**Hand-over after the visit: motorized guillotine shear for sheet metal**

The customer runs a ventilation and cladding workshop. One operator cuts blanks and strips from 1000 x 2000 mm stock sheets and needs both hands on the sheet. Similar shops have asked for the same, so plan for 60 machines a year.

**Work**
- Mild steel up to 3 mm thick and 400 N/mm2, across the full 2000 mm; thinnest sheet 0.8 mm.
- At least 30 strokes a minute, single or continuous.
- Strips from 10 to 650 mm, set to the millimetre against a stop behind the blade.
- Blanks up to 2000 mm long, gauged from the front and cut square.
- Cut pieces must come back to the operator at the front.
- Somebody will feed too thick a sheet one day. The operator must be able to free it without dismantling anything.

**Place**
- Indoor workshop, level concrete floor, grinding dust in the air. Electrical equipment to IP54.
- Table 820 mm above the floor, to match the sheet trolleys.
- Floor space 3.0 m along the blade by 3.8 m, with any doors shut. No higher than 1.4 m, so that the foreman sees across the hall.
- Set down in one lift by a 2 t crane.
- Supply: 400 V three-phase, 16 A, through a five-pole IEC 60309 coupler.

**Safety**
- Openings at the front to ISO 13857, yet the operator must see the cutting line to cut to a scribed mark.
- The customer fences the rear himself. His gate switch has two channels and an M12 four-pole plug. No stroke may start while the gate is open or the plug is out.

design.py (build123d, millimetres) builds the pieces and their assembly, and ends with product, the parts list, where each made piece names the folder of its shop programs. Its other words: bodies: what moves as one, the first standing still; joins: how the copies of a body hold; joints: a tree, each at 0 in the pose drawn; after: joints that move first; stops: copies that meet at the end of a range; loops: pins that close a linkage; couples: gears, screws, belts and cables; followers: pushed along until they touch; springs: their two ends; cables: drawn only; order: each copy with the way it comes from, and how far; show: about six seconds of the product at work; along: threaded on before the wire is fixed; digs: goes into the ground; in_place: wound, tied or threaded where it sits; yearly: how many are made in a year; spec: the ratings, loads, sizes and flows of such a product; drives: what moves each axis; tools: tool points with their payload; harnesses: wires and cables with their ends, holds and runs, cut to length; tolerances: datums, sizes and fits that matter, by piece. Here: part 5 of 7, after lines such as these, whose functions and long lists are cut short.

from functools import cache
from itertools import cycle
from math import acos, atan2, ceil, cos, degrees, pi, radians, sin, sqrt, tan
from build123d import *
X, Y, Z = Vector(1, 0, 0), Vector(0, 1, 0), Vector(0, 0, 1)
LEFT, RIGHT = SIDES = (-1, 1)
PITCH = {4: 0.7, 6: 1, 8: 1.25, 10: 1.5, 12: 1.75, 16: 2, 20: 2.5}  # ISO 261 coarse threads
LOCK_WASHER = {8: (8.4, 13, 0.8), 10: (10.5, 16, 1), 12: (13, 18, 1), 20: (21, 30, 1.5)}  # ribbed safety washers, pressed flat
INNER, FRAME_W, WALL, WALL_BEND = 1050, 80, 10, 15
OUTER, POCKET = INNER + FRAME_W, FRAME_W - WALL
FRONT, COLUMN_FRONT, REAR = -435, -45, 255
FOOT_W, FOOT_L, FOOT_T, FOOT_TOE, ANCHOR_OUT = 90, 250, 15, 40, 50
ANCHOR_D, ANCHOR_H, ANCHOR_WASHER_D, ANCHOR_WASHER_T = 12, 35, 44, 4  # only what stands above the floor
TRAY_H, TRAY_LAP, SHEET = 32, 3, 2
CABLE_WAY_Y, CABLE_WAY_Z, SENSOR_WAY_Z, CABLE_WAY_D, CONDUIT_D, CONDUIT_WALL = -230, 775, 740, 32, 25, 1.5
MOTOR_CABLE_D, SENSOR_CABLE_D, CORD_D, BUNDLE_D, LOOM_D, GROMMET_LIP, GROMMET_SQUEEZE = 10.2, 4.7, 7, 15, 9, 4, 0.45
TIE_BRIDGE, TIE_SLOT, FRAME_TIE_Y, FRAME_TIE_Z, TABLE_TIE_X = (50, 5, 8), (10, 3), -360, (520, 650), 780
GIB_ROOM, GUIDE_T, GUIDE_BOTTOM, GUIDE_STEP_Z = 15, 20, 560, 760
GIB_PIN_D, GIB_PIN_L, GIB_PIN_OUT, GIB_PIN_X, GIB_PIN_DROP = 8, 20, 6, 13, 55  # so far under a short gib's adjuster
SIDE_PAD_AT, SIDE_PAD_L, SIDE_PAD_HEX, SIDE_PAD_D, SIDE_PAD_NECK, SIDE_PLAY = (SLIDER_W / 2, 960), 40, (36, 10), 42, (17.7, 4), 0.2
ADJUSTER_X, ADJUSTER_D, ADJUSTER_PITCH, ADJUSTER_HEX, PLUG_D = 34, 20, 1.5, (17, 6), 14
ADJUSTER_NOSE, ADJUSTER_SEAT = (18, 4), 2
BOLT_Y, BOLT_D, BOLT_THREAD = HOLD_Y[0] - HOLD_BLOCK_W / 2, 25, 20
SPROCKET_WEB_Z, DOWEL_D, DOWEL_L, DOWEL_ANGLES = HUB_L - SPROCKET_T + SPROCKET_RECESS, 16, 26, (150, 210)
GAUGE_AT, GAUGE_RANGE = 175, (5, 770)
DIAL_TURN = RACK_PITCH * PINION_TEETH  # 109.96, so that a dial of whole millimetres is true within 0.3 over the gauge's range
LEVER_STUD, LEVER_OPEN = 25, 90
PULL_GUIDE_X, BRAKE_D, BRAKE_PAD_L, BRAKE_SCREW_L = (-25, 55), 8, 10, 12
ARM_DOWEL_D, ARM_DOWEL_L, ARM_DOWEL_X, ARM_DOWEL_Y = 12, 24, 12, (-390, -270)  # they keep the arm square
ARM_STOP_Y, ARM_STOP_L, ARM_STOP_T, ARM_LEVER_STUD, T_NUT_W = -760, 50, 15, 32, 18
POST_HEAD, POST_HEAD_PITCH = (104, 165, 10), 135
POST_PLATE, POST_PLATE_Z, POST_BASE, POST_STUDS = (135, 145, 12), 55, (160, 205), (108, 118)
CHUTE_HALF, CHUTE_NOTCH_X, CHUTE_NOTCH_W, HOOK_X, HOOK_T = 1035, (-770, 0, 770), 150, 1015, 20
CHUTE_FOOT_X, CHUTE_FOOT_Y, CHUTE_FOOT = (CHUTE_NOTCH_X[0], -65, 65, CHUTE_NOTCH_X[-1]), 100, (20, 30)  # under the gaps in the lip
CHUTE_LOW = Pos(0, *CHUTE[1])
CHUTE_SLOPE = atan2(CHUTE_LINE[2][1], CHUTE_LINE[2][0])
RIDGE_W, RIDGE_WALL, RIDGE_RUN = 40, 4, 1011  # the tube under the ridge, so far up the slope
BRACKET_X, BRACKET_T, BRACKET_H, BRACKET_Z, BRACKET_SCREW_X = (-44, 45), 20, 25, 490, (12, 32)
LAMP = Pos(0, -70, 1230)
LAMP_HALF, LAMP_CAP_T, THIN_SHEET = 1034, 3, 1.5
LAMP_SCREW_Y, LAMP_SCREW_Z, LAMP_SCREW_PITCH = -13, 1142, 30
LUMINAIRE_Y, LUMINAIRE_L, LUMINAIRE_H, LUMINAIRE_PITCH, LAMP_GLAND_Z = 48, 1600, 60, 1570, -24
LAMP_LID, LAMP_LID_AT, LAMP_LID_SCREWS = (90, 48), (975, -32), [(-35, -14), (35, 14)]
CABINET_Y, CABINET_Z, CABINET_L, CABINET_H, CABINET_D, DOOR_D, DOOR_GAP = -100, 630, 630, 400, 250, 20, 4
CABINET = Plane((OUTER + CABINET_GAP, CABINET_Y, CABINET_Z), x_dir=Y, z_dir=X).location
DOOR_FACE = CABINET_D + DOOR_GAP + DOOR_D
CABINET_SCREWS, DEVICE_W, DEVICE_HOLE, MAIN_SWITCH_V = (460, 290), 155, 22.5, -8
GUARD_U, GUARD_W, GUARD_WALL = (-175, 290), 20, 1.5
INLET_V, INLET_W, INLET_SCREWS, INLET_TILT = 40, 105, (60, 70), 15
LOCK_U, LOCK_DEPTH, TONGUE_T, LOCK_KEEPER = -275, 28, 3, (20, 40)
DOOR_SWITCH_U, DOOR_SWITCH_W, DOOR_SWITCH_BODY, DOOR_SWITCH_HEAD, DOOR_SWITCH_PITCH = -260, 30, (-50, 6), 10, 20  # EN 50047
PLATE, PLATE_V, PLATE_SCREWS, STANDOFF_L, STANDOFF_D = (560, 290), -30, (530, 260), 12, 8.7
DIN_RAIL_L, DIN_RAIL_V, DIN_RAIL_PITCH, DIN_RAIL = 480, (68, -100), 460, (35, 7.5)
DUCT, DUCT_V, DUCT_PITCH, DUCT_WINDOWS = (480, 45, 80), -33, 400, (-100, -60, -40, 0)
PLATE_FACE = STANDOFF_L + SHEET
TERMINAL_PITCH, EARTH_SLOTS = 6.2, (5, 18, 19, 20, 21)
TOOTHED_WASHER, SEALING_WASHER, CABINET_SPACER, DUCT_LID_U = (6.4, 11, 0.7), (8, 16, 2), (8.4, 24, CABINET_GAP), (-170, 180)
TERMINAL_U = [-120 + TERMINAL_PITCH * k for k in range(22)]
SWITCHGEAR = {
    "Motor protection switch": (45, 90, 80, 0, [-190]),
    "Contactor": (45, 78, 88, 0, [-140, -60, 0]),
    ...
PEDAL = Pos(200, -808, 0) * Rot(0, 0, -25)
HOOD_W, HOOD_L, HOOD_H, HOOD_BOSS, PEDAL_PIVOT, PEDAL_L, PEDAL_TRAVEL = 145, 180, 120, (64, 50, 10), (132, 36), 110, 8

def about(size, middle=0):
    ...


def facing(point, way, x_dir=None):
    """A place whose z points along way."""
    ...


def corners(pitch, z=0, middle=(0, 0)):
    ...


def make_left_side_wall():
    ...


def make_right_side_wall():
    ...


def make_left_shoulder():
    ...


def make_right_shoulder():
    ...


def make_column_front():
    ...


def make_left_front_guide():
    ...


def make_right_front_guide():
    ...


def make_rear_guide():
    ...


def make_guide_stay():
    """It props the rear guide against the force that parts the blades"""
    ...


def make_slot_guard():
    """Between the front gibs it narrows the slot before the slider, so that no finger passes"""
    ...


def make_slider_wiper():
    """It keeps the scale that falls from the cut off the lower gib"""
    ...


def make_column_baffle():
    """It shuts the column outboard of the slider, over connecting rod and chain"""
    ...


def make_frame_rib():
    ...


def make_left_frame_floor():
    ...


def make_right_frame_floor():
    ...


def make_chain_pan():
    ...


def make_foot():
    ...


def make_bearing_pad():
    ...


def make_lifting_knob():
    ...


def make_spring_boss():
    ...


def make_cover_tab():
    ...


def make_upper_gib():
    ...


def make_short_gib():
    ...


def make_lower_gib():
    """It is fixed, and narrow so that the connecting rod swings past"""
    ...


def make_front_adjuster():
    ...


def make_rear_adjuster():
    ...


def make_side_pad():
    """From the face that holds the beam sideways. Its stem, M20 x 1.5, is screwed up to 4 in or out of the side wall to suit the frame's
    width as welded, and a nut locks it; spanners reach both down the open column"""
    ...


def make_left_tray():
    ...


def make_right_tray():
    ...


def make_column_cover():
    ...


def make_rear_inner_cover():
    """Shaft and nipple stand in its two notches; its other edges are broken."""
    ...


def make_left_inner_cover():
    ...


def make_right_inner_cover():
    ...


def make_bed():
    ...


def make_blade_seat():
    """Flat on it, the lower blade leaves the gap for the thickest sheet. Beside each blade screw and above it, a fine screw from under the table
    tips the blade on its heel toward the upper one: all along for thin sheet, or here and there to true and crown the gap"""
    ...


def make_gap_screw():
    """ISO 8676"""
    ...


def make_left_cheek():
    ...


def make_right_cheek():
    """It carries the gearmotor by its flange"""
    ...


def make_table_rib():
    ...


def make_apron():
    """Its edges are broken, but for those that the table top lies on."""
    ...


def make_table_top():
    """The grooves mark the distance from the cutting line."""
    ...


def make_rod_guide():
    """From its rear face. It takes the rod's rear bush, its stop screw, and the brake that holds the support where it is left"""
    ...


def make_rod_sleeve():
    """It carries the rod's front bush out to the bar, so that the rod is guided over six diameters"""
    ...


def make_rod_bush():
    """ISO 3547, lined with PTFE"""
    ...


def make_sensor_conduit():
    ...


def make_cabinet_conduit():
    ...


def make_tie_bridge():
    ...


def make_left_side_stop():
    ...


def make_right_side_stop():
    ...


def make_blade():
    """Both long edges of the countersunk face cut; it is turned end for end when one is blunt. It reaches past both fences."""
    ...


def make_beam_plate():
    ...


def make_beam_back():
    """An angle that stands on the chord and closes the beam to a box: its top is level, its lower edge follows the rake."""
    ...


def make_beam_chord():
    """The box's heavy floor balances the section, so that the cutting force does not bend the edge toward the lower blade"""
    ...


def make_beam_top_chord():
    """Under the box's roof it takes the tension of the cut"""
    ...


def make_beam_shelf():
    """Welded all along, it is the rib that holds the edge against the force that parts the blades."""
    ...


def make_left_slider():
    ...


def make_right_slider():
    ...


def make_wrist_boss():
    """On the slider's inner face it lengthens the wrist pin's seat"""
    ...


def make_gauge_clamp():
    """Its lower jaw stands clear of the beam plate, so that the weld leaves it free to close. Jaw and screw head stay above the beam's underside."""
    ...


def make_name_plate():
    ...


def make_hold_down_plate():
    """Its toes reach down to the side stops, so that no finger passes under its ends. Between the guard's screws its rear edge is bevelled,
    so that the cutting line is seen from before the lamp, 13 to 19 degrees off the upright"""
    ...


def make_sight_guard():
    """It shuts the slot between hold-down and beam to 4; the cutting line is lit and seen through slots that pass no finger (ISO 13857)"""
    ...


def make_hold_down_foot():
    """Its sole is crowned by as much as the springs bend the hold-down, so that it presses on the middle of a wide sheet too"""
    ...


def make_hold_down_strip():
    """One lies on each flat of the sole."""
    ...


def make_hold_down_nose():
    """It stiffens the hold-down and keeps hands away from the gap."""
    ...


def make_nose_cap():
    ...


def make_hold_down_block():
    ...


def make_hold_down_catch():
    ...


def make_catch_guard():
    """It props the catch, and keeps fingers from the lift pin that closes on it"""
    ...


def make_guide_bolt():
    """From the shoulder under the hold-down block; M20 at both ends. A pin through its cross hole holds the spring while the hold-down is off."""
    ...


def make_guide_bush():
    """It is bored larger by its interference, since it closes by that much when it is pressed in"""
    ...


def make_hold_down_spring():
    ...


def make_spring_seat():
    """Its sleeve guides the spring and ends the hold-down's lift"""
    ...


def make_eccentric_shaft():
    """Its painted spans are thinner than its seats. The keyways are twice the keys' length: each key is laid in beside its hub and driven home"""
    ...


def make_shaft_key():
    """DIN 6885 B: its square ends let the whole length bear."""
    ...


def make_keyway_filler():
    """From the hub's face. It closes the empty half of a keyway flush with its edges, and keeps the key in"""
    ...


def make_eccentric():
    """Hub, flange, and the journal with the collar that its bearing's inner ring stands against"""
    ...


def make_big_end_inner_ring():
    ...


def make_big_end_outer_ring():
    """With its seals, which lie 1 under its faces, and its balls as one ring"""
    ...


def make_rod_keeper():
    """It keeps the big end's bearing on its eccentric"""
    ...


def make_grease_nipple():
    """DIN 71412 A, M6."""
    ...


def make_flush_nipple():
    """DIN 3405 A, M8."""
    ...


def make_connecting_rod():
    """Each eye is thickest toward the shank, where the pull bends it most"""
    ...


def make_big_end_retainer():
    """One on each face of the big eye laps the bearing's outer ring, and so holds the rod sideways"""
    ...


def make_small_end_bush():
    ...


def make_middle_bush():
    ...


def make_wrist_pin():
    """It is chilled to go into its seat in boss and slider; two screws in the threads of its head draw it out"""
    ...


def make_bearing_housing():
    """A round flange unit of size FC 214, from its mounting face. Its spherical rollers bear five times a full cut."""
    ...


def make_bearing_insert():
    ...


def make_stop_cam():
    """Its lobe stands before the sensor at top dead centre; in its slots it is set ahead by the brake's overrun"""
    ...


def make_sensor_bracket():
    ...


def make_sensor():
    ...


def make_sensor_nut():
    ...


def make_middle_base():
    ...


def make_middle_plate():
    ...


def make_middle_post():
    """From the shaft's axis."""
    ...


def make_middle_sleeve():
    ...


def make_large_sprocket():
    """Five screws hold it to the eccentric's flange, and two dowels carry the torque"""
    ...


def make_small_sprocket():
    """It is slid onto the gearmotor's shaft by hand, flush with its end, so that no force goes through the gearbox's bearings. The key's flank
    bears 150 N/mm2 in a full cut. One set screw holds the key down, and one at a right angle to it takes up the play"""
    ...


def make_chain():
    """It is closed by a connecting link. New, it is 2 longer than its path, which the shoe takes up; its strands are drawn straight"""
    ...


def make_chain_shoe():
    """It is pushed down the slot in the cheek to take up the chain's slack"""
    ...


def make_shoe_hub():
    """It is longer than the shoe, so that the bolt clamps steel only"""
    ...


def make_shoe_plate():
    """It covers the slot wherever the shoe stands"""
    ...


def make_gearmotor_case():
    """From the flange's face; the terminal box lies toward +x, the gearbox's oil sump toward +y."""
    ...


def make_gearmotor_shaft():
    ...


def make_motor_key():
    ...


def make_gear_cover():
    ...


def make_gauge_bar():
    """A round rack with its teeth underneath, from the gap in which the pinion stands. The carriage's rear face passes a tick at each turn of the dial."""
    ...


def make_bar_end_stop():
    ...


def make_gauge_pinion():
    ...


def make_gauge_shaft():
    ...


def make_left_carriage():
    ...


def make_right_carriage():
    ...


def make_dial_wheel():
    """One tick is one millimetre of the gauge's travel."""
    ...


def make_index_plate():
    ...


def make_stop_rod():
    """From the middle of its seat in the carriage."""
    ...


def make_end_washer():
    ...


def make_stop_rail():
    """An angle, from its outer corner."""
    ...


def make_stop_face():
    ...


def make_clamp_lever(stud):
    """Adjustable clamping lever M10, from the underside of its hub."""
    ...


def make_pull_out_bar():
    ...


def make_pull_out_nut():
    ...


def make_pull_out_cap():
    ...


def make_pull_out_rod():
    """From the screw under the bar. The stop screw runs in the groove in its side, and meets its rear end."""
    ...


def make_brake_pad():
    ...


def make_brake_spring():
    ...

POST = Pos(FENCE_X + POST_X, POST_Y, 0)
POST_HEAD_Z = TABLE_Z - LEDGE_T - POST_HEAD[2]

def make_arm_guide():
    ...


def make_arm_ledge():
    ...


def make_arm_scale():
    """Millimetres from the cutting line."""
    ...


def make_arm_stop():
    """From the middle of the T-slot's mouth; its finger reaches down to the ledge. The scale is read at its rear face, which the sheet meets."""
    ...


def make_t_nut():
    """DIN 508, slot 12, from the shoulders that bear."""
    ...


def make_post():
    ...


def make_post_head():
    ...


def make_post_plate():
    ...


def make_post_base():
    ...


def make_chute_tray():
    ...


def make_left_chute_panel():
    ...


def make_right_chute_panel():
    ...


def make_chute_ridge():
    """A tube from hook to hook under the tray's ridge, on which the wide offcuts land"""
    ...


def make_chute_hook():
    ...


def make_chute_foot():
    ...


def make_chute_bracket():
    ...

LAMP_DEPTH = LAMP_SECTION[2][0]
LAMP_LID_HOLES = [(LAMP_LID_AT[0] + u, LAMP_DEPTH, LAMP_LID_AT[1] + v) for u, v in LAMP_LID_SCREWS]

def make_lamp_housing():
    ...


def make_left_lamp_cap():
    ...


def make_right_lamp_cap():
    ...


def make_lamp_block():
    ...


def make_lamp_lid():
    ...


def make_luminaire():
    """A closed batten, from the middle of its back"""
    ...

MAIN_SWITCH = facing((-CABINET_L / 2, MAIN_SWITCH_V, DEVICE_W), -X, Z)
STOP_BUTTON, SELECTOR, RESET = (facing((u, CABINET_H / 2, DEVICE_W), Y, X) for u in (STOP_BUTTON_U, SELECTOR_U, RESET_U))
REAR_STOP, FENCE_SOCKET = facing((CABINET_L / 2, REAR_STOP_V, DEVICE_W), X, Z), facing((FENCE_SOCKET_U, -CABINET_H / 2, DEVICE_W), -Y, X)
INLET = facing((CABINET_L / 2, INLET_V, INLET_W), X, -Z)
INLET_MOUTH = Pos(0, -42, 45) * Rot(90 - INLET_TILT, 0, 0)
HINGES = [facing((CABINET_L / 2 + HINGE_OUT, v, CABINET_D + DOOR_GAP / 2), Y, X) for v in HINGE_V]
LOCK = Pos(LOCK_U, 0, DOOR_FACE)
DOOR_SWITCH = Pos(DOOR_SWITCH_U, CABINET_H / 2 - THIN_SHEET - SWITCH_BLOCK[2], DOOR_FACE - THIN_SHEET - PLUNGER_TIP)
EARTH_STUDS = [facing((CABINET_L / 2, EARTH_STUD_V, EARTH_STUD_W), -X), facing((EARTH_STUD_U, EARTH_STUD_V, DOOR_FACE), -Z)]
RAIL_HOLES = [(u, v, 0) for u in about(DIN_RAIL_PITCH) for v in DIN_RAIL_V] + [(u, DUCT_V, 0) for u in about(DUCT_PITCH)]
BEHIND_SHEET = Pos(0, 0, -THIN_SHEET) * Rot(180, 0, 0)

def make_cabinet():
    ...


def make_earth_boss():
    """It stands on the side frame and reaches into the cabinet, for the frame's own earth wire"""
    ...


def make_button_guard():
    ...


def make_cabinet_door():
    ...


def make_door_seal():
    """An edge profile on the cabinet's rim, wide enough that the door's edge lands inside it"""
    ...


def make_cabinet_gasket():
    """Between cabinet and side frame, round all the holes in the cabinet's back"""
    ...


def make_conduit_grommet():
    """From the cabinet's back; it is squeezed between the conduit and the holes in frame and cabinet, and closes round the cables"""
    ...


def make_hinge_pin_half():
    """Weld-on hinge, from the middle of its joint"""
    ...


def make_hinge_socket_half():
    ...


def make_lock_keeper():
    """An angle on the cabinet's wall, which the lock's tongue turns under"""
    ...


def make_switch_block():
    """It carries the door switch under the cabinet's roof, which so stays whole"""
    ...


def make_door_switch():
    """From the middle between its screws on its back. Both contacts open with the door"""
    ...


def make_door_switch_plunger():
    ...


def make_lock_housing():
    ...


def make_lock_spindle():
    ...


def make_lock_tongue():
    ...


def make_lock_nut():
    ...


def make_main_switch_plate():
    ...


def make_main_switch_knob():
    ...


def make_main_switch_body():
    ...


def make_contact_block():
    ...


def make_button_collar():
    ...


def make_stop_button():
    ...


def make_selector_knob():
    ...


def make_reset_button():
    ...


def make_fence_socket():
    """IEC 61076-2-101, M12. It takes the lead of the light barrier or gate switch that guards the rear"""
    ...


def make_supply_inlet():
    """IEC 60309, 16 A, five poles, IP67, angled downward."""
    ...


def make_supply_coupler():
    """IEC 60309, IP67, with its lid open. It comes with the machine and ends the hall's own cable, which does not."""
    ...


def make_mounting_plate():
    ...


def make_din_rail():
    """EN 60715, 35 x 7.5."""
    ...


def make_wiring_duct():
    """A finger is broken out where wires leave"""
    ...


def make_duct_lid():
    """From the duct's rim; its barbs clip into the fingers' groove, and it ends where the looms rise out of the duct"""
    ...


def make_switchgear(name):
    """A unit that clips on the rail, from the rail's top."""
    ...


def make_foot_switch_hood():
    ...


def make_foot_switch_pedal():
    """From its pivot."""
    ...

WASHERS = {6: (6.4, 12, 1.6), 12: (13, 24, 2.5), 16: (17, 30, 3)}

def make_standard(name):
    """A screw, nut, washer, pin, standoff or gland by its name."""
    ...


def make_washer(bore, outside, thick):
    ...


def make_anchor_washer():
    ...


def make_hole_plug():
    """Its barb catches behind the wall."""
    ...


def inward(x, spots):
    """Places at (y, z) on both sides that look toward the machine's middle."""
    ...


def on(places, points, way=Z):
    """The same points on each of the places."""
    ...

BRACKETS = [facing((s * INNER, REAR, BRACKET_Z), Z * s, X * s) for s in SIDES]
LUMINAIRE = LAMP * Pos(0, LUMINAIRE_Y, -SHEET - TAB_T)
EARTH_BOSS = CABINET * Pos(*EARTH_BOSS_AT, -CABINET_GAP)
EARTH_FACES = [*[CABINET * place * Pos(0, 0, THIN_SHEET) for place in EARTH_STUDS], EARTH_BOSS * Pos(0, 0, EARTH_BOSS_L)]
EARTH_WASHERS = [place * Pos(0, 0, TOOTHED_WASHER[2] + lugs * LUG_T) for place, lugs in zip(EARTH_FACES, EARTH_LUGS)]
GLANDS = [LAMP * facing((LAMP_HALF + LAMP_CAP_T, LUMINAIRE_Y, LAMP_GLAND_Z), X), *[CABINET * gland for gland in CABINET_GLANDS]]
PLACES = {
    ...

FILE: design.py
    "Post bolt": on([POST], [(0, y, POST_HEAD_Z) for y in about(POST_HEAD_PITCH)], -Z),
    "Post plate": [POST * Pos(0, 0, POST_PLATE_Z)],
    "Post base": [POST],
    "Post stud": on([POST], corners(POST_STUDS, 90)),
    # Chute
    "Chute tray": [CHUTE_LOW],
    "Left chute panel": [CHUTE_LOW],
    "Right chute panel": [CHUTE_LOW],
    "Chute ridge": [CHUTE_LOW * Rot(degrees(CHUTE_SLOPE), 0, 0) * Pos(0, RIDGE_RUN, -SHEET - RIDGE_W / 2)],
    "Chute hook": [CHUTE_LOW * Pos(s * HOOK_X, 0, 0) for s in SIDES],
    "Chute foot": [CHUTE_LOW * Pos(x, 0, 0) for x in CHUTE_FOOT_X],
    "Chute bracket": BRACKETS,
    "Bracket screw": on(BRACKETS, [(x, BRACKET_T - 9, 0) for x in BRACKET_SCREW_X], Y),
    "Hook screw": [facing((s * HOOK_X, REAR + BRACKET_T / 2, BRACKET_Z - BRACKET_H / 2), -Z) for s in SIDES],
    # Lamp
    "Lamp housing": [LAMP],
    "Left lamp cap": [LAMP * Pos(-LAMP_HALF, 0, 0)],
    "Right lamp cap": [LAMP * Pos(LAMP_HALF, 0, 0)],
    "Lamp block": inward(INNER - TRAY_LAP, [(LAMP_SCREW_Y, LAMP_SCREW_Z)]),
    "Lamp screw": [facing((s * (INNER - TRAY_LAP + SHEET), y, LAMP_SCREW_Z), X * s) for s in SIDES for y in about(LAMP_SCREW_PITCH, LAMP_SCREW_Y)],
    "Lamp lid": [LAMP * Pos(LAMP_LID_AT[0], LAMP_DEPTH, LAMP_LID_AT[1])],
    "Lamp lid nut": on([LAMP * Pos(0, -SHEET, 0)], LAMP_LID_HOLES, -Y),
    "Lamp lid screw": on([LAMP * Pos(0, THIN_SHEET, 0)], LAMP_LID_HOLES, Y),
    "Luminaire": [LUMINAIRE],
    "Luminaire screw": on([LUMINAIRE], [(x, 0, -SHEET) for x in about(LUMINAIRE_PITCH)], -Z),
    "Gland": GLANDS,
    "Gland nut": on(GLANDS[:1], [(0, 0, -LAMP_CAP_T)], -Z) + [place * BEHIND_SHEET for place in GLANDS[1:]],
    # Cabinet
    "Cabinet": [CABINET],
    "Cabinet spacer": on([CABINET], corners(CABINET_SCREWS), -Z),
    "Cabinet gasket": [CABINET],
    "Sealing washer": on([CABINET], corners(CABINET_SCREWS, THIN_SHEET)),
    "Cabinet screw": on([CABINET], corners(CABINET_SCREWS, THIN_SHEET + SEALING_WASHER[2])),
    "Conduit grommet": [CABINET * Pos(CABLE_WAY_Y - CABINET_Y, CABLE_WAY_Z - CABINET_Z, 0)],
    "Button guard": [CABINET * Pos(0, CABINET_H / 2, CABINET_D - GUARD_W / 2)],
    "Cabinet door": [CABINET * Pos(0, 0, DOOR_FACE) * Rot(180, 0, 0)],
    "Door seal": [CABINET * Pos(0, 0, CABINET_D)],
    "Hinge pin half": [CABINET * place for place in HINGES],
    "Hinge socket half": [CABINET * place for place in HINGES],
    "Lock keeper": [CABINET * Pos(THIN_SHEET - CABINET_L / 2, 0, DOOR_FACE - LOCK_DEPTH)],
    "Lock housing": [CABINET * LOCK],
    "Lock spindle": [CABINET * LOCK],
    "Lock nut": [CABINET * LOCK * BEHIND_SHEET],
    "Lock tongue": [CABINET * LOCK * Pos(0, 0, -LOCK_DEPTH)],
    "Tongue screw": on([CABINET * LOCK], [(0, 0, -LOCK_DEPTH - TONGUE_T)], -Z),
    "Switch block": [CABINET * DOOR_SWITCH],
    "Door switch": [CABINET * DOOR_SWITCH],
    "Door switch plunger": [CABINET * DOOR_SWITCH * Pos(0, -DOOR_SWITCH_W / 2, 0)],
    "Door switch screw": on([CABINET * DOOR_SWITCH], [(u, -DOOR_SWITCH_W, 0) for u in about(DOOR_SWITCH_PITCH)], -Y),
    "Main switch plate": [CABINET * MAIN_SWITCH],
    "Main switch knob": [CABINET * MAIN_SWITCH],
    "Main switch body": [CABINET * MAIN_SWITCH * BEHIND_SHEET],
    "Stop button collar": [CABINET * STOP_BUTTON, CABINET * REAR_STOP],
    "Emergency stop button": [CABINET * STOP_BUTTON, CABINET * REAR_STOP],
    "Selector collar": [CABINET * SELECTOR],
    "Selector knob": [CABINET * SELECTOR],
    "Reset button": [CABINET * RESET],
    "Contact block": [CABINET * place * BEHIND_SHEET for place in (STOP_BUTTON, SELECTOR, RESET, REAR_STOP)],
    "Fence socket": [CABINET * FENCE_SOCKET],
    "Socket nut": [CABINET * FENCE_SOCKET * BEHIND_SHEET],
    "Supply inlet": [CABINET * INLET],
    "Inlet screw": on([CABINET * INLET * BEHIND_SHEET], corners(INLET_SCREWS)),
    "Supply coupler": [CABINET * INLET * INLET_MOUTH],
    "Standoff": on([CABINET], corners(PLATE_SCREWS, middle=(0, PLATE_V))),
    "Earth stud": [CABINET * place for place in EARTH_STUDS],
    "Earth boss": [EARTH_BOSS],
    "Toothed washer": EARTH_FACES,
    "Earth washer": EARTH_WASHERS,
    "Earth nut": [place * Pos(0, 0, WASHERS[6][2]) for place in EARTH_WASHERS[:2]],
    "Earth screw": [EARTH_WASHERS[2] * Pos(0, 0, WASHERS[6][2])],
    "Mounting plate": [CABINET * Pos(0, 0, STANDOFF_L)],
    "Mounting plate screw": on([CABINET], corners(PLATE_SCREWS, PLATE_FACE, (0, PLATE_V))),
    "DIN rail": [CABINET * Pos(0, v, PLATE_FACE) for v in DIN_RAIL_V],
    "Wiring duct": [CABINET * Pos(0, DUCT_V, PLATE_FACE)],
    "Duct lid": [CABINET * Pos(0, DUCT_V, PLATE_FACE + DUCT[2])],
    "Rail nut": on([CABINET * Pos(0, 0, STANDOFF_L)], RAIL_HOLES, -Z),
    "Rail screw": on([CABINET * Pos(0, 0, PLATE_FACE + 1)], RAIL_HOLES),
    **{name: [CABINET * Pos(u, DIN_RAIL_V[rail], PLATE_FACE + DIN_RAIL[1]) for u in spots] for name, (*_, rail, spots) in SWITCHGEAR.items()},
    # Foot switch
    "Foot switch hood": [PEDAL],
    "Foot switch pedal": [PEDAL * Pos(0, *PEDAL_PIVOT)],
}

# Set screws, countersunk screws and the bearings' bolts are fitted with medium threadlocker, which is no join here
STANDARD = {
    "Gib screw": "ISO10642 M8x30", "Front adjuster screw": "ISO4762 M10x60", "Rear adjuster screw": "ISO4762 M10x50",
    "Adjuster nut": "ISO4035 M20x1.5", "Grease plug": "ISO4026 M8x8", "Side pad nut": "ISO4035 M20x1.5", "Gib pin": f"ISO2338 {GIB_PIN_D}x{GIB_PIN_L}",
    "Gap screw nut": "ISO4035 M10x1", "Big end screw": "ISO10642 M4x10", "Arm dowel": f"ISO2338 {ARM_DOWEL_D}x{ARM_DOWEL_L}",
    "Tray screw": "ISO4762 M8x16", "Cover screw": "ISO7380 M6x10", "Seam screw": "ISO7380 M4x8", "Side stop screw": "ISO10642 M6x16",
    "Lower blade screw": "ISO10642 M12x30", "Upper blade screw": "ISO10642 M12x55", "Short blade screw": "ISO10642 M12x35",
    "Anchor stud": f"ROD M12x{ANCHOR_H}", "Anchor nut": "ISO4032 M12", "Blade nut": "ISO4032 M12", "Lift pin": "ISO2338 20x70",
    "Guide bolt nut": "ISO4035 M20", "Spring nut": "ISO7040 M20", "Sight guard screw": "ISO7380 M6x12", "Filler screw": "ISO10642 M6x12",
    "Sprocket dowel": f"ISO2338 {DOWEL_D}x{DOWEL_L}", "Seam nut": "CLINCH M4", "Lamp lid nut": "CLINCH M4", "Rail nut": "CLINCH M4",
    "Eccentric set screw": "ISO4026 M8x12", "Keeper screw": "ISO10642 M4x12", "Wrist pin screw": "ISO10642 M8x20", "Bearing bolt": "ISO4017 M16x45",
    "Bearing set screw": "ISO4026 M10x10", "Cam screw": "ISO4017 M10x16", "Middle stud": "ROD M12x65", "Post stud": "ROD M12x90",
    "Bearing washer": "ISO7089 M16", "Lower levelling nut": "ISO4032 M12", "Upper levelling nut": "ISO4032 M12",
    "Gearmotor bolt": "ISO4017 M10x30", "Sprocket set screw": "ISO4026 M8x12", "Sprocket bolt": "ISO4017 M10x25",
    "Shoe bolt": "ISO4017 M12x40", "Gear cover screw": "ISO7380 M6x10",
    "Bar end screw": "ISO4762 M10x20", "Bar clamp screw": "ISO4762 M8x35", "Pinion pin": "ISO2338 4x24", "Dial set screw": "ISO4026 M6x12",
    "Index screw": "ISO7380 M4x10", "End screw": "ISO4762 M8x20", "Rail bolt": "ISO4017 M8x20", "Stop face screw": "ISO10642 M6x16",
    "Pull-out screw": "ISO4762 M6x35", "Rod stop screw": "ISO4762 M6x16", "Brake screw": f"ISO4017 M10x{BRAKE_SCREW_L}", "Slot stop pin": "ISO2338 6x20",
    "Arm screw": "ISO4762 M8x50", "Ledge screw": "ISO10642 M8x25", "Post bolt": "ISO4017 M8x20",
    "Bracket screw": "ISO4762 M8x20", "Hook screw": "ISO4762 M8x35",
    "Lamp screw": "ISO4762 M6x10", "Lamp lid screw": "ISO7380 M4x6", "Luminaire screw": "ISO7380 M6x10",
    "Gland": "GLAND M16", "Gland nut": "ISO4035 M16x1.5", "Cabinet screw": "ISO4762 M8x16", "Tongue screw": "ISO7380 M6x10",
    "Inlet screw": "ISO7380 M4x10", "Standoff": "STANDOFF M6x12", "Mounting plate screw": "ISO7380 M6x10", "Rail screw": "ISO7380 M4x6",
    "Earth stud": "STUD M6x16", "Earth washer": "ISO7089 M6", "Earth nut": "ISO4032 M6", "Earth screw": "ISO4762 M6x12",
    "Door switch screw": "ISO4762 M4x35", "Socket nut": "ISO4035 M16x1.5",
}


def placed(name, piece=None):
    """All copies of a piece; a standard part is built from its name."""
    piece = make_standard(STANDARD[name]) if piece is None else piece
    return [place * piece for place in PLACES[name]]


if __name__ == "__main__":
    assembly = Compound(children=[
        *placed("Left side wall", make_left_side_wall()),  # Left side wall
        *placed("Right side wall", make_right_side_wall()),  # Right side wall
        *placed("Left shoulder", make_left_shoulder()),  # Left shoulder
        *placed("Right shoulder", make_right_shoulder()),  # Right shoulder
        *placed("Column front", make_column_front()),  # Column front
        *placed("Left front guide", make_left_front_guide()),  # Left front guide
        *placed("Right front guide", make_right_front_guide()),  # Right front guide
        *placed("Rear guide", make_rear_guide()),  # Rear guide
        *placed("Guide stay", make_guide_stay()),  # Guide stay
        *placed("Slot guard", make_slot_guard()),  # Slot guard
        *placed("Slider wiper", make_slider_wiper()),  # Slider wiper
        *placed("Column baffle", make_column_baffle()),  # Column baffle
        *placed("Frame rib", make_frame_rib()),  # Frame rib
        *placed("Left frame floor", make_left_frame_floor()),  # Left frame floor
        *placed("Right frame floor", make_right_frame_floor()),  # Right frame floor
        *placed("Foot", make_foot()),  # Foot
        *placed("Bearing pad", make_bearing_pad()),  # Bearing pad
        *placed("Lifting knob", make_lifting_knob()),  # Lifting knob
        *placed("Spring boss", make_spring_boss()),  # Spring boss
        *placed("Cover tab", make_cover_tab()),  # Cover tab
        *placed("Upper gib", make_upper_gib()),  # Upper gib
        *placed("Short gib", make_short_gib()),  # Short gib
        *placed("Lower gib", make_lower_gib()),  # Lower gib
        *placed("Gib screw"),  # Gib screw
        *placed("Gib pin"),  # Gib pin
        *placed("Side pad", make_side_pad()),  # Side pad
        *placed("Side pad nut"),  # Side pad nut
        *placed("Side pad nipple", make_flush_nipple()),  # Side pad nipple
        *placed("Front adjuster", make_front_adjuster()),  # Front adjuster
        *placed("Rear adjuster", make_rear_adjuster()),  # Rear adjuster
        *placed("Adjuster nut"),  # Adjuster nut
        *placed("Front adjuster screw"),  # Front adjuster screw
        *placed("Rear adjuster screw"),  # Rear adjuster screw
        *placed("Hole plug", make_hole_plug()),  # Hole plug
        *placed("Left tray", make_left_tray()),  # Left tray
        *placed("Right tray", make_right_tray()),  # Right tray
        *placed("Tray screw"),  # Tray screw
        *placed("Column cover", make_column_cover()),  # Column cover
        *placed("Rear inner cover", make_rear_inner_cover()),  # Rear inner cover
        *placed("Left inner cover", make_left_inner_cover()),  # Left inner cover
        *placed("Right inner cover", make_right_inner_cover()),  # Right inner cover
        *placed("Chain pan", make_chain_pan()),  # Chain pan
        *placed("Cover screw"),  # Cover screw
        *placed("Seam nut"),  # Seam nut
        *placed("Seam screw"),  # Seam screw
        *placed("Anchor stud"),  # Anchor stud
        *placed("Anchor washer", make_anchor_washer()),  # Anchor washer
        *placed("Anchor nut"),  # Anchor nut
        *placed("Bed", make_bed()),  # Bed
        *placed("Blade seat", make_blade_seat()),  # Blade seat
        *placed("Left cheek", make_left_cheek()),  # Left cheek
        *placed("Right cheek", make_right_cheek()),  # Right cheek
        *placed("Table rib", make_table_rib()),  # Table rib
        *placed("Apron", make_apron()),  # Apron
        *placed("Table top", make_table_top()),  # Table top
        *placed("Rod guide", make_rod_guide()),  # Rod guide
        *placed("Rod sleeve", make_rod_sleeve()),  # Rod sleeve
        *placed("Rod bush", make_rod_bush()),  # Rod bush
        *placed("Sensor conduit", make_sensor_conduit()),  # Sensor conduit
        *placed("Cabinet conduit", make_cabinet_conduit()),  # Cabinet conduit
        *placed("Tie bridge", make_tie_bridge()),  # Tie bridge
        *placed("Left side stop", make_left_side_stop()),  # Left side stop
        *placed("Right side stop", make_right_side_stop()),  # Right side stop
        *placed("Side stop screw"),  # Side stop screw
        *placed("Blade", make_blade()),  # Blade
        *placed("Gap screw", make_gap_screw()),  # Gap screw
        *placed("Gap screw nut"),  # Gap screw nut
        *placed("Lower blade screw"),  # Lower blade screw
        *placed("Beam plate", make_beam_plate()),  # Beam plate
        *placed("Beam back", make_beam_back()),  # Beam back
        *placed("Beam chord", make_beam_chord()),  # Beam chord
        *placed("Beam top chord", make_beam_top_chord()),  # Beam top chord
        *placed("Beam shelf", make_beam_shelf()),  # Beam shelf
        *placed("Left slider", make_left_slider()),  # Left slider
        *placed("Right slider", make_right_slider()),  # Right slider
        *placed("Wrist boss", make_wrist_boss()),  # Wrist boss
        *placed("Slider nipple", make_grease_nipple()),  # Slider nipple
        *placed("Grease plug"),  # Grease plug
        *placed("Gauge clamp", make_gauge_clamp()),  # Gauge clamp
        *placed("Name plate", make_name_plate()),  # Name plate
        *placed("Lift pin"),  # Lift pin
        *placed("Upper blade screw"),  # Upper blade screw
        *placed("Short blade screw"),  # Short blade screw
        *placed("Blade lock washer", make_washer(*LOCK_WASHER[12])),  # Blade lock washer
        *placed("Blade nut"),  # Blade nut
        *placed("Hold-down plate", make_hold_down_plate()),  # Hold-down plate
        *placed("Hold-down foot", make_hold_down_foot()),  # Hold-down foot
        *placed("Hold-down strip", make_hold_down_strip()),  # Hold-down strip
        *placed("Sight guard", make_sight_guard()),  # Sight guard
        *placed("Sight guard screw"),  # Sight guard screw
        *placed("Hold-down nose", make_hold_down_nose()),  # Hold-down nose
        *placed("Nose cap", make_nose_cap()),  # Nose cap
        *placed("Hold-down block", make_hold_down_block()),  # Hold-down block
        *placed("Hold-down catch", make_hold_down_catch()),  # Hold-down catch
        *placed("Catch guard", make_catch_guard()),  # Catch guard
        *placed("Guide bolt", make_guide_bolt()),  # Guide bolt
        *placed("Guide bolt washer", make_washer(*LOCK_WASHER[BOLT_THREAD])),  # Guide bolt washer
        *placed("Guide bolt nut"),  # Guide bolt nut
        *placed("Guide bush", make_guide_bush()),  # Guide bush
        *placed("Hold-down spring", make_hold_down_spring()),  # Hold-down spring
        *placed("Spring seat", make_spring_seat()),  # Spring seat
        *placed("Spring nut"),  # Spring nut
        *placed("Eccentric shaft", make_eccentric_shaft()),  # Eccentric shaft
        *placed("Eccentric", make_eccentric()),  # Eccentric
        *placed("Shaft key", make_shaft_key()),  # Shaft key
        *placed("Keyway filler", make_keyway_filler()),  # Keyway filler
        *placed("Filler screw"),  # Filler screw
        *placed("Eccentric set screw"),  # Eccentric set screw
        *placed("Connecting rod", make_connecting_rod()),  # Connecting rod
        *placed("Big end inner ring", make_big_end_inner_ring()),  # Big end inner ring
        *placed("Big end outer ring", make_big_end_outer_ring()),  # Big end outer ring
        *placed("Big end retainer", make_big_end_retainer()),  # Big end retainer
        *placed("Big end screw"),  # Big end screw
        *placed("Small end bush", make_small_end_bush()),  # Small end bush
        *placed("Rod keeper", make_rod_keeper()),  # Rod keeper
        *placed("Keeper screw"),  # Keeper screw
        *placed("Wrist pin", make_wrist_pin()),  # Wrist pin
        *placed("Wrist pin screw"),  # Wrist pin screw
        *placed("Wrist pin nipple", make_flush_nipple()),  # Wrist pin nipple
        *placed("Bearing housing", make_bearing_housing()),  # Bearing housing
        *placed("Bearing insert", make_bearing_insert()),  # Bearing insert
        *placed("Bearing washer"),  # Bearing washer
        *placed("Bearing bolt"),  # Bearing bolt
        *placed("Bearing set screw"),  # Bearing set screw
        *placed("Stop cam", make_stop_cam()),  # Stop cam
        *placed("Cam lock washer", make_washer(*LOCK_WASHER[10])),  # Cam lock washer
        *placed("Cam screw"),  # Cam screw
        *placed("Sensor bracket", make_sensor_bracket()),  # Sensor bracket
        *placed("Top sensor", make_sensor()),  # Top sensor
        *placed("Overrun sensor", make_sensor()),  # Overrun sensor
        *placed("Sensor nut", make_sensor_nut()),  # Sensor nut
        *placed("Middle base", make_middle_base()),  # Middle base
        *placed("Middle plate", make_middle_plate()),  # Middle plate
        *placed("Middle post", make_middle_post()),  # Middle post
        *placed("Middle sleeve", make_middle_sleeve()),  # Middle sleeve
        *placed("Middle bush", make_middle_bush()),  # Middle bush
        *placed("Grease nipple", make_grease_nipple()),  # Grease nipple
        *placed("Middle stud"),  # Middle stud
        *placed("Lower levelling nut"),  # Lower levelling nut
        *placed("Upper levelling nut"),  # Upper levelling nut
        *placed("Gearmotor case", make_gearmotor_case()),  # Gearmotor case
        *placed("Gearmotor shaft", make_gearmotor_shaft()),  # Gearmotor shaft
        *placed("Gearmotor lock washer", make_washer(*LOCK_WASHER[10])),  # Gearmotor lock washer
        *placed("Gearmotor bolt"),  # Gearmotor bolt
        *placed("Motor key", make_motor_key()),  # Motor key
        *placed("Small sprocket", make_small_sprocket()),  # Small sprocket
        *placed("Sprocket set screw"),  # Sprocket set screw
        *placed("Large sprocket", make_large_sprocket()),  # Large sprocket
        *placed("Sprocket lock washer", make_washer(*LOCK_WASHER[10])),  # Sprocket lock washer
        *placed("Sprocket dowel"),  # Sprocket dowel
        *placed("Sprocket bolt"),  # Sprocket bolt
        *placed("Chain", make_chain()),  # Chain
        *placed("Chain shoe", make_chain_shoe()),  # Chain shoe
        *placed("Shoe hub", make_shoe_hub()),  # Shoe hub
        *placed("Shoe plate", make_shoe_plate()),  # Shoe plate
        *placed("Shoe lock washer", make_washer(*LOCK_WASHER[12])),  # Shoe lock washer
        *placed("Shoe bolt"),  # Shoe bolt
        *placed("Gear cover", make_gear_cover()),  # Gear cover
        *placed("Gear cover screw"),  # Gear cover screw
        *placed("Gauge bar", make_gauge_bar()),  # Gauge bar
        *placed("Bar end stop", make_bar_end_stop()),  # Bar end stop
        *placed("Bar end screw"),  # Bar end screw
        *placed("Bar clamp screw"),  # Bar clamp screw
        *placed("Left carriage", make_left_carriage()),  # Left carriage
        *placed("Right carriage", make_right_carriage()),  # Right carriage
        *placed("Gauge shaft", make_gauge_shaft()),  # Gauge shaft
        *placed("Gauge pinion", make_gauge_pinion()),  # Gauge pinion
        *placed("Pinion pin"),  # Pinion pin
        *placed("Dial wheel", make_dial_wheel()),  # Dial wheel
        *placed("Dial set screw"),  # Dial set screw
        *placed("Index plate", make_index_plate()),  # Index plate
        *placed("Index screw"),  # Index screw
        *placed("Gauge lever", make_clamp_lever(LEVER_STUD)),  # Gauge lever
        *placed("Stop rod", make_stop_rod()),  # Stop rod
        *placed("End washer", make_end_washer()),  # End washer
        *placed("Gauge lock washer", make_washer(*LOCK_WASHER[8])),  # Gauge lock washer
        *placed("End screw"),  # End screw
        *placed("Stop rail", make_stop_rail()),  # Stop rail
        *placed("Rail bolt"),  # Rail bolt
        *placed("Stop face", make_stop_face()),  # Stop face
        *placed("Stop face screw"),  # Stop face screw
        *placed("Pull-out bar", make_pull_out_bar()),  # Pull-out bar
        *placed("Pull-out cap", make_pull_out_cap()),  # Pull-out cap
        *placed("Pull-out nut", make_pull_out_nut()),  # Pull-out nut
        *placed("Pull-out rod", make_pull_out_rod()),  # Pull-out rod
        *placed("Pull-out screw"),  # Pull-out screw
        *placed("Rod stop screw"),  # Rod stop screw
        *placed("Brake pad", make_brake_pad()),  # Brake pad
        *placed("Brake spring", make_brake_spring()),  # Brake spring
        *placed("Brake screw"),  # Brake screw
        *placed("Arm guide", make_arm_guide()),  # Arm guide
        *placed("Slot stop pin"),  # Slot stop pin
        *placed("Arm ledge", make_arm_ledge()),  # Arm ledge
        *placed("Arm scale", make_arm_scale()),  # Arm scale
        *placed("Arm screw"),  # Arm screw
        *placed("Arm dowel"),  # Arm dowel
        *placed("Ledge screw"),  # Ledge screw
        *placed("Arm stop", make_arm_stop()),  # Arm stop
        *placed("T-nut", make_t_nut()),  # T-nut
        *placed("Arm stop lever", make_clamp_lever(ARM_LEVER_STUD)),  # Arm stop lever
        *placed("Post", make_post()),  # Post
        *placed("Post head", make_post_head()),  # Post head
        *placed("Post bolt"),  # Post bolt
        *placed("Post plate", make_post_plate()),  # Post plate
        *placed("Post base", make_post_base()),  # Post base
        *placed("Post stud"),  # Post stud
        *placed("Chute tray", make_chute_tray()),  # Chute tray
        *placed("Left chute panel", make_left_chute_panel()),  # Left chute panel
        *placed("Right chute panel", make_right_chute_panel()),  # Right chute panel
        *placed("Chute ridge", make_chute_ridge()),  # Chute ridge
        *placed("Chute hook", make_chute_hook()),  # Chute hook
        *placed("Chute foot", make_chute_foot()),  # Chute foot
        *placed("Chute bracket", make_chute_bracket()),  # Chute bracket
        *placed("Bracket screw"),  # Bracket screw
        *placed("Hook screw"),  # Hook screw
        *placed("Lamp housing", make_lamp_housing()),  # Lamp housing
        *placed("Left lamp cap", make_left_lamp_cap()),  # Left lamp cap
        *placed("Right lamp cap", make_right_lamp_cap()),  # Right lamp cap
        *placed("Lamp block", make_lamp_block()),  # Lamp block
        *placed("Lamp screw"),  # Lamp screw
        *placed("Lamp lid", make_lamp_lid()),  # Lamp lid
        *placed("Lamp lid nut"),  # Lamp lid nut
        *placed("Lamp lid screw"),  # Lamp lid screw
        *placed("Luminaire", make_luminaire()),  # Luminaire
        *placed("Luminaire screw"),  # Luminaire screw
        *placed("Gland"),  # Gland
        *placed("Gland nut"),  # Gland nut
        *placed("Cabinet", make_cabinet()),  # Cabinet
        *placed("Cabinet spacer", make_washer(*CABINET_SPACER)),  # Cabinet spacer
        *placed("Cabinet gasket", make_cabinet_gasket()),  # Cabinet gasket
        *placed("Sealing washer", make_washer(*SEALING_WASHER)),  # Sealing washer
        *placed("Cabinet screw"),  # Cabinet screw
        *placed("Conduit grommet", make_conduit_grommet()),  # Conduit grommet
        *placed("Button guard", make_button_guard()),  # Button guard
        *placed("Cabinet door", make_cabinet_door()),  # Cabinet door
        *placed("Door seal", make_door_seal()),  # Door seal
        *placed("Hinge pin half", make_hinge_pin_half()),  # Hinge pin half
        *placed("Hinge socket half", make_hinge_socket_half()),  # Hinge socket half
        *placed("Lock keeper", make_lock_keeper()),  # Lock keeper
        *placed("Lock housing", make_lock_housing()),  # Lock housing
        *placed("Lock spindle", make_lock_spindle()),  # Lock spindle
        *placed("Lock nut", make_lock_nut()),  # Lock nut
        *placed("Lock tongue", make_lock_tongue()),  # Lock tongue
        *placed("Tongue screw"),  # Tongue screw
        *placed("Switch block", make_switch_block()),  # Switch block
        *placed("Door switch", make_door_switch()),  # Door switch
        *placed("Door switch plunger", make_door_switch_plunger()),  # Door switch plunger
        *placed("Door switch screw"),  # Door switch screw
        *placed("Main switch plate", make_main_switch_plate()),  # Main switch plate
        *placed("Main switch knob", make_main_switch_knob()),  # Main switch knob
        *placed("Main switch body", make_main_switch_body()),  # Main switch body
        *placed("Stop button collar", make_button_collar()),  # Stop button collar
        *placed("Emergency stop button", make_stop_button()),  # Emergency stop button
        *placed("Selector collar", make_button_collar()),  # Selector collar
        *placed("Selector knob", make_selector_knob()),  # Selector knob
        *placed("Reset button", make_reset_button()),  # Reset button
        *placed("Contact block", make_contact_block()),  # Contact block
        *placed("Fence socket", make_fence_socket()),  # Fence socket
        *placed("Socket nut"),  # Socket nut
        *placed("Supply inlet", make_supply_inlet()),  # Supply inlet
        *placed("Inlet screw"),  # Inlet screw
        *placed("Supply coupler", make_supply_coupler()),  # Supply coupler
        *placed("Standoff"),  # Standoff
        *placed("Earth stud"),  # Earth stud
        *placed("Toothed washer", make_washer(*TOOTHED_WASHER)),  # Toothed washer
        *placed("Earth washer"),  # Earth washer
        *placed("Earth nut"),  # Earth nut
        *placed("Earth boss", make_earth_boss()),  # Earth boss
        *placed("Earth screw"),  # Earth screw
        *placed("Mounting plate", make_mounting_plate()),  # Mounting plate
        *placed("Mounting plate screw"),  # Mounting plate screw
        *placed("DIN rail", make_din_rail()),  # DIN rail
        *placed("Wiring duct", make_wiring_duct()),  # Wiring duct
        *placed("Duct lid", make_duct_lid()),  # Duct lid
        *placed("Rail nut"),  # Rail nut
        *placed("Rail screw"),  # Rail screw
        *placed("Motor protection switch", make_switchgear("Motor protection switch")),  # Motor protection switch
        *placed("Contactor", make_switchgear("Contactor")),  # Contactor
        *placed("Current relay", make_switchgear("Current relay")),  # Current relay
        *placed("Control breaker", make_switchgear("Control breaker")),  # Control breaker
        *placed("Power supply", make_switchgear("Power supply")),  # Power supply
        *placed("Safety controller", make_switchgear("Safety controller")),  # Safety controller
        *placed("Terminal", make_switchgear("Terminal")),  # Terminal
        *placed("Earth terminal", make_switchgear("Earth terminal")),  # Earth terminal
        *placed("End clamp", make_switchgear("End clamp")),  # End clamp
        *placed("Foot switch hood", make_foot_switch_hood()),  # Foot switch hood
        *placed("Foot switch pedal", make_foot_switch_pedal()),  # Foot switch pedal
    ])


# The product


def copies(*names):
    return [f"{name}-{k + 1}" for name in names for k in range(len(PLACES[name]))]


def joined(kind, pieces, bases):
    """Joins the copies of each piece to the bases, shared out from left to right."""
    lots = [copies(piece) if isinstance(piece, str) else piece for piece in pieces]
    return [[copy, bases[k * len(bases) // len(lot)], kind] for lot in lots for k, copy in enumerate(lot)]


def axis_of(place):
    return place.z_axis.direction


def to_middle(place, travel=100):
    return X * (-travel if place.position.X > 0 else travel)


def put(what, way=Z, travel=150):
    return {"put": what if isinstance(what, list) else copies(what) if what in PLACES else [what], "from": way, "travel": travel}


def fit(*names, travel=60, way=1, only=slice(None)):
    """Steps that bring each copy in along its own axis."""
    steps = []
    for name in names:
        lots = {}
        for copy, place in list(zip(copies(name), PLACES[name]))[only]:
            lots.setdefault(tuple(round(way * v, 6) for v in axis_of(place)), []).append(copy)
        steps += [put(lot, axis, travel) for axis, lot in lots.items()]
    return steps


def sideways(*names, travel=100, way=-1, only=slice(None)):
    """Steps that bring the copies in along x: from the machine's middle, or with way = 1 from outside."""
    lots = [([copy for copy, place in list(zip(copies(name), PLACES[name]))[only] if place.position.X * s > 0], s) for name in names for s in SIDES]
    return [put(lot, X * s * way, travel) for lot, s in lots if lot]


def group(name, *steps):
    return {"group": name, "steps": list(steps)}


def made(material, finish, *names, **more):
    return {name: {"folder": name.lower().replace(" ", "_").replace("-", "_"), "material": material, "finish": finish, **more} for name in names}


def bought(name, material, finish, grams, *threads):
    return {"bought": name, "material": material, "finish": finish, "grams": grams, **({"threads": list(threads)} if threads else {})}


def thread(d, pitch, start, end, male=False):
    return {"male": male, "d": d, "pitch": pitch, "from": start, "to": end}


def stud_threads(pitch):
    return [thread(12, 1.75, start, end) for start, end in zip(corners(pitch, FOOT_T), corners(pitch))]


def adjuster_threads(heights):
    return [thread(ADJUSTER_D, ADJUSTER_PITCH, *[(ADJUSTER_X, y, z) for y in about(GUIDE_T)]) for z in heights]


def side_pad_thread(side):
    return [thread(ADJUSTER_D, ADJUSTER_PITCH, *[(side * x, *SIDE_PAD_AT) for x in (POCKET, FRAME_W)])]


def adjuster_shank(length):
    return [thread(ADJUSTER_D, ADJUSTER_PITCH, (0, 0, ADJUSTER_NOSE[1]), (0, 0, length), True)]


def joint(name, kind, base, place, span=None, axis=None, **more):
    """A joint at a place, about or along its z, that moves the body of the same name."""
    return {"name": name, "type": kind, "on": base, "moves": name, "at": place.position, "axis": axis_of(place) if axis is None else axis,
            **({"range": span} if span else {}), **more}


def lever_joint(name, base, place, depth):
    """A quarter turn frees a clamping lever; turned on, it comes out of its thread."""
    return joint(name, "screw", base, place, [0, 360 * ceil(depth / PITCH[10] + 1)], pitch=PITCH[10], comes_out=True)


def in_cabinet(u, v, w):
    return (CABINET * Pos(u, v, w)).position


def lead(copy, place):
    """The end of a cable that leaves a unit along the place's z."""
    return {"on": copy, "by": "lead", "at": place.position, "out": axis_of(place)}


def terminals(copy, first, last):
    """The end of a cable whose cores go from below into a row of terminals."""
    middle, lower_face = (TERMINAL_U[first] + TERMINAL_U[last]) / 2, DIN_RAIL_V[1] - SWITCHGEAR["Terminal"][1] / 2
    return {"on": copy, "by": "ferrule", "at": in_cabinet(middle, lower_face, WIRE_W), "out": -Z, "row": Y, "pitch": TERMINAL_PITCH,
            "fitted_in_place": True}


def tie(number, bundle):
    place = PLACES["Tie bridge"][number - 1] * Pos(0, 0, TIE_BRIDGE[2] + bundle / 2)
    return {"tie": f"Tie bridge-{number}", "at": place.position, "along": place.x_axis.direction}


def gland(number):
    place = GLANDS[number - 1] * Pos(0, 0, 10)
    return {"by": f"Gland-{number}", "at": place.position, "along": axis_of(place)}


def cable(kind, d, start, end, *cores, pins="123456"):
    """cores: net, colour and amps, in the order of the terminals; pins: their numbers on the unit."""
    return {"kind": kind, "d": d, "from": start, "to": end, "cores": [[net, pins[k], str(k + 1), *rest] for k, (net, *rest) in enumerate(cores)]}


MILD, STRONG, C45, COLD_SHEET, BRONZE = "mild steel S235", "structural steel S355", "steel C45", "steel DC01", "bronze CuSn12"
GREY, BLUE, BRIGHT, RED = "#c6c5ba paint", "#1c2f58 paint", "steel", "#b3202a plastic"
GEARMOTOR = "helical geared motor 4 kW 400 V 1440 rpm, 11.6:1, output 300 N m, gearbox rated 820 N m and 11 kN overhung, spring brake 40 N m, flange 200"
BEARING, BIG_END = "flange unit FC214 with spherical roller bearing, bore 70, static 220 kN", "sealed ball bearing 61834-2RS C3, 170 x 215 x 22, static 78 kN"
HINGE, DOOR_LOCK = "weld-on hinge 12 x 60", "quarter-turn lock M22, square 8"
FOOT_SWITCH, SWITCH_HANDLE = "foot switch with hood, 1 NO + 1 NC, 24 V", "main switch handle, lockable, red on yellow"
STOP_HEAD, SELECTOR_HEAD = "emergency stop button 22 mm, latching", "selector switch 22 mm, three positions"
INTERLOCK = "door interlock switch with plunger, two contacts, 24 V 3 A"
NECK, SOCKET = thread(22, 1.5, (0, 0, 0), (0, 0, -14), True), thread(22, 1.5, (0, 0, 0), (0, 0, 14))
WALLS, SHOULDERS = copies("Left side wall", "Right side wall"), copies("Left shoulder", "Right shoulder")
FLOORS, FRONT_GUIDES = copies("Left frame floor", "Right frame floor"), copies("Left front guide", "Right front guide")
CHEEKS, SLIDERS, PANELS = copies("Left cheek", "Right cheek"), copies("Left slider", "Right slider"), copies("Left chute panel", "Right chute panel")
GAUGE_TRAVEL = [y - GAUGE_AT for y in GAUGE_RANGE]
GAUGE_RATIO = DIAL_TURN / 360
GAUGE_FREED = {"left lever": LEVER_OPEN, "right lever": LEVER_OPEN}
CUTTING_FORCE = 41000
WIRE_W, DUCT_W = 38, 45
LAMP_LOOP = [(1110, -20, 1222), (1195, -10, 1212), (1245, 0, 1150), (1228, 5, 1075), (1212, 10, 960)]
FLOOR_LOOP = [(x, y, CORD_D / 2) for x, y in ((580, -745), (790, -905), (1040, -1085), (1010, -1165), (895, -1180), (915, -1055))]
FLOOR_RETURN = [(935, -910, 12), (1125, -685, CORD_D / 2), (1300, -470, CORD_D / 2), (1330, -310, 150)]

# Panel wiring. Each net runs through its units in turn; a number is a terminal. The safety controller switches each
# contactor by an output of its own, and reads back that all have opened. It allows a stroke only while both stop buttons, the door
# switch and both channels of the rear guard are closed, and when the foot switch's two contacts, each on its own test pulse, change
# over together after it was let go at the top. The top sensor ends the stroke. If it fails, the overrun sensor or a limit of 2 s does,
# and the controller locks out until the reset; so it does if a sensor is on when it should be off, or if too thick a sheet draws more
# than twice the steady torque's current through the relay. With the selector on "back", k3 takes the place of k2 and crosses U and W:
# the beam backs out of the sheet while the foot switch is held, as far as the top sensor. Each of the two breaks the other's coil.
MAINS, MOTOR_WIRE, NEUTRAL, EARTH, CONTROL = "2.5 mm2 black", "1.5 mm2 black", "1.5 mm2 blue", "2.5 mm2 green-yellow", "0.5 mm2 600 V violet"

PANEL_NETS = [
    *[net for k in (1, 2, 3) for net in (
        (f"L{k}", MAINS, 9, "inlet", "switch"),
        (f"1L{k}", MAINS, 9, "switch", "protection"),
        (f"2L{k}", MOTOR_WIRE, 8.3, "protection", "k1"),
        (f"3L{k}", MOTOR_WIRE, 8.3, "relay" if k == 2 else "k1", "k2", "k3"),
        ("UVW"[k - 1], MOTOR_WIRE, 8.3, "k3", "k2", k - 1))],
    ("SENSE", MOTOR_WIRE, 8.3, "k1", "relay"),
    ("BRAKE1", "0.75 mm2 red", 0.3, "k3", "k2", 3), ("BRAKE2", "0.75 mm2 red", 0.3, "k3", "k2", 4),
    ("1L1", MAINS, 1, "protection", "breaker"), ("LAMP", MOTOR_WIRE, 1, "supply", "breaker", 16),
    ("N0", NEUTRAL, 1, "inlet", "switch"), ("N", NEUTRAL, 1, "switch", "supply", 17),
    ("PE", EARTH, 0, "inlet", 21), ("PE", EARTH, 0, 20, "case", "door"), ("PE", EARTH, 0, 19, "body"),
    ("PE", "1.5 mm2 green-yellow", 0, 18, "supply"),  # to the supply's second minus terminal, so that an earth fault trips the 24 V
    ("+24V", CONTROL, 1, 6, "supply", "safety", "fence", "reset", "selector"), ("+24V", CONTROL, 1, "supply", "relay", "k1", 9),
    ("0V", CONTROL, 1, 7, "k1", "relay", "k2", "k3", "supply", "safety", "fence"), ("0V", CONTROL, 1, "supply", 10),
    *[(f"S{k}{end}", CONTROL, 0.05, *ends) for k in (1, 2)
      for end, ends in (("1", ("safety", "stop")), ("D", ("stop", "interlock")), ("R", ("interlock", "rear")), ("2", ("rear", "safety")))],
    *[(net, CONTROL, 0.05, end, "safety") for net, end in (
        ("GUARD1", "fence"), ("GUARD2", "fence"), ("RESET", "reset"), ("MODE", "selector"), ("BACK", "selector"), ("OPEN3", "k3"), ("LIMIT", "relay"),
        ("TOP", 8), ("OVERRUN", 11), ("PULSE1", 12), ("START", 13), ("PULSE2", 14), ("REST", 15))],
    ("OPEN1", CONTROL, 0.05, "k1", "k2"), ("OPEN2", CONTROL, 0.05, "k2", "k3"), ("COIL1", CONTROL, 0.2, "safety", "k1"),
    ("FORWARD", CONTROL, 0.2, "safety", "k3"), ("COIL2", CONTROL, 0.2, "k3", "k2"),
    ("REVERSE", CONTROL, 0.2, "safety", "k2"), ("COIL3", CONTROL, 0.2, "k2", "k3"),
]
RAIL_UNITS = {"protection": ("Motor protection switch", 0), "k1": ("Contactor", 0), "k2": ("Contactor", 1), "k3": ("Contactor", 2),
              "relay": ("Current relay", 0), "breaker": ("Control breaker", 0), "supply": ("Power supply", 0), "safety": ("Safety controller", 0)}
UNIT_W = {end: PLATE_FACE + DIN_RAIL[1] + 0.85 * SWITCHGEAR[name][2] for end, (name, _) in RAIL_UNITS.items()}
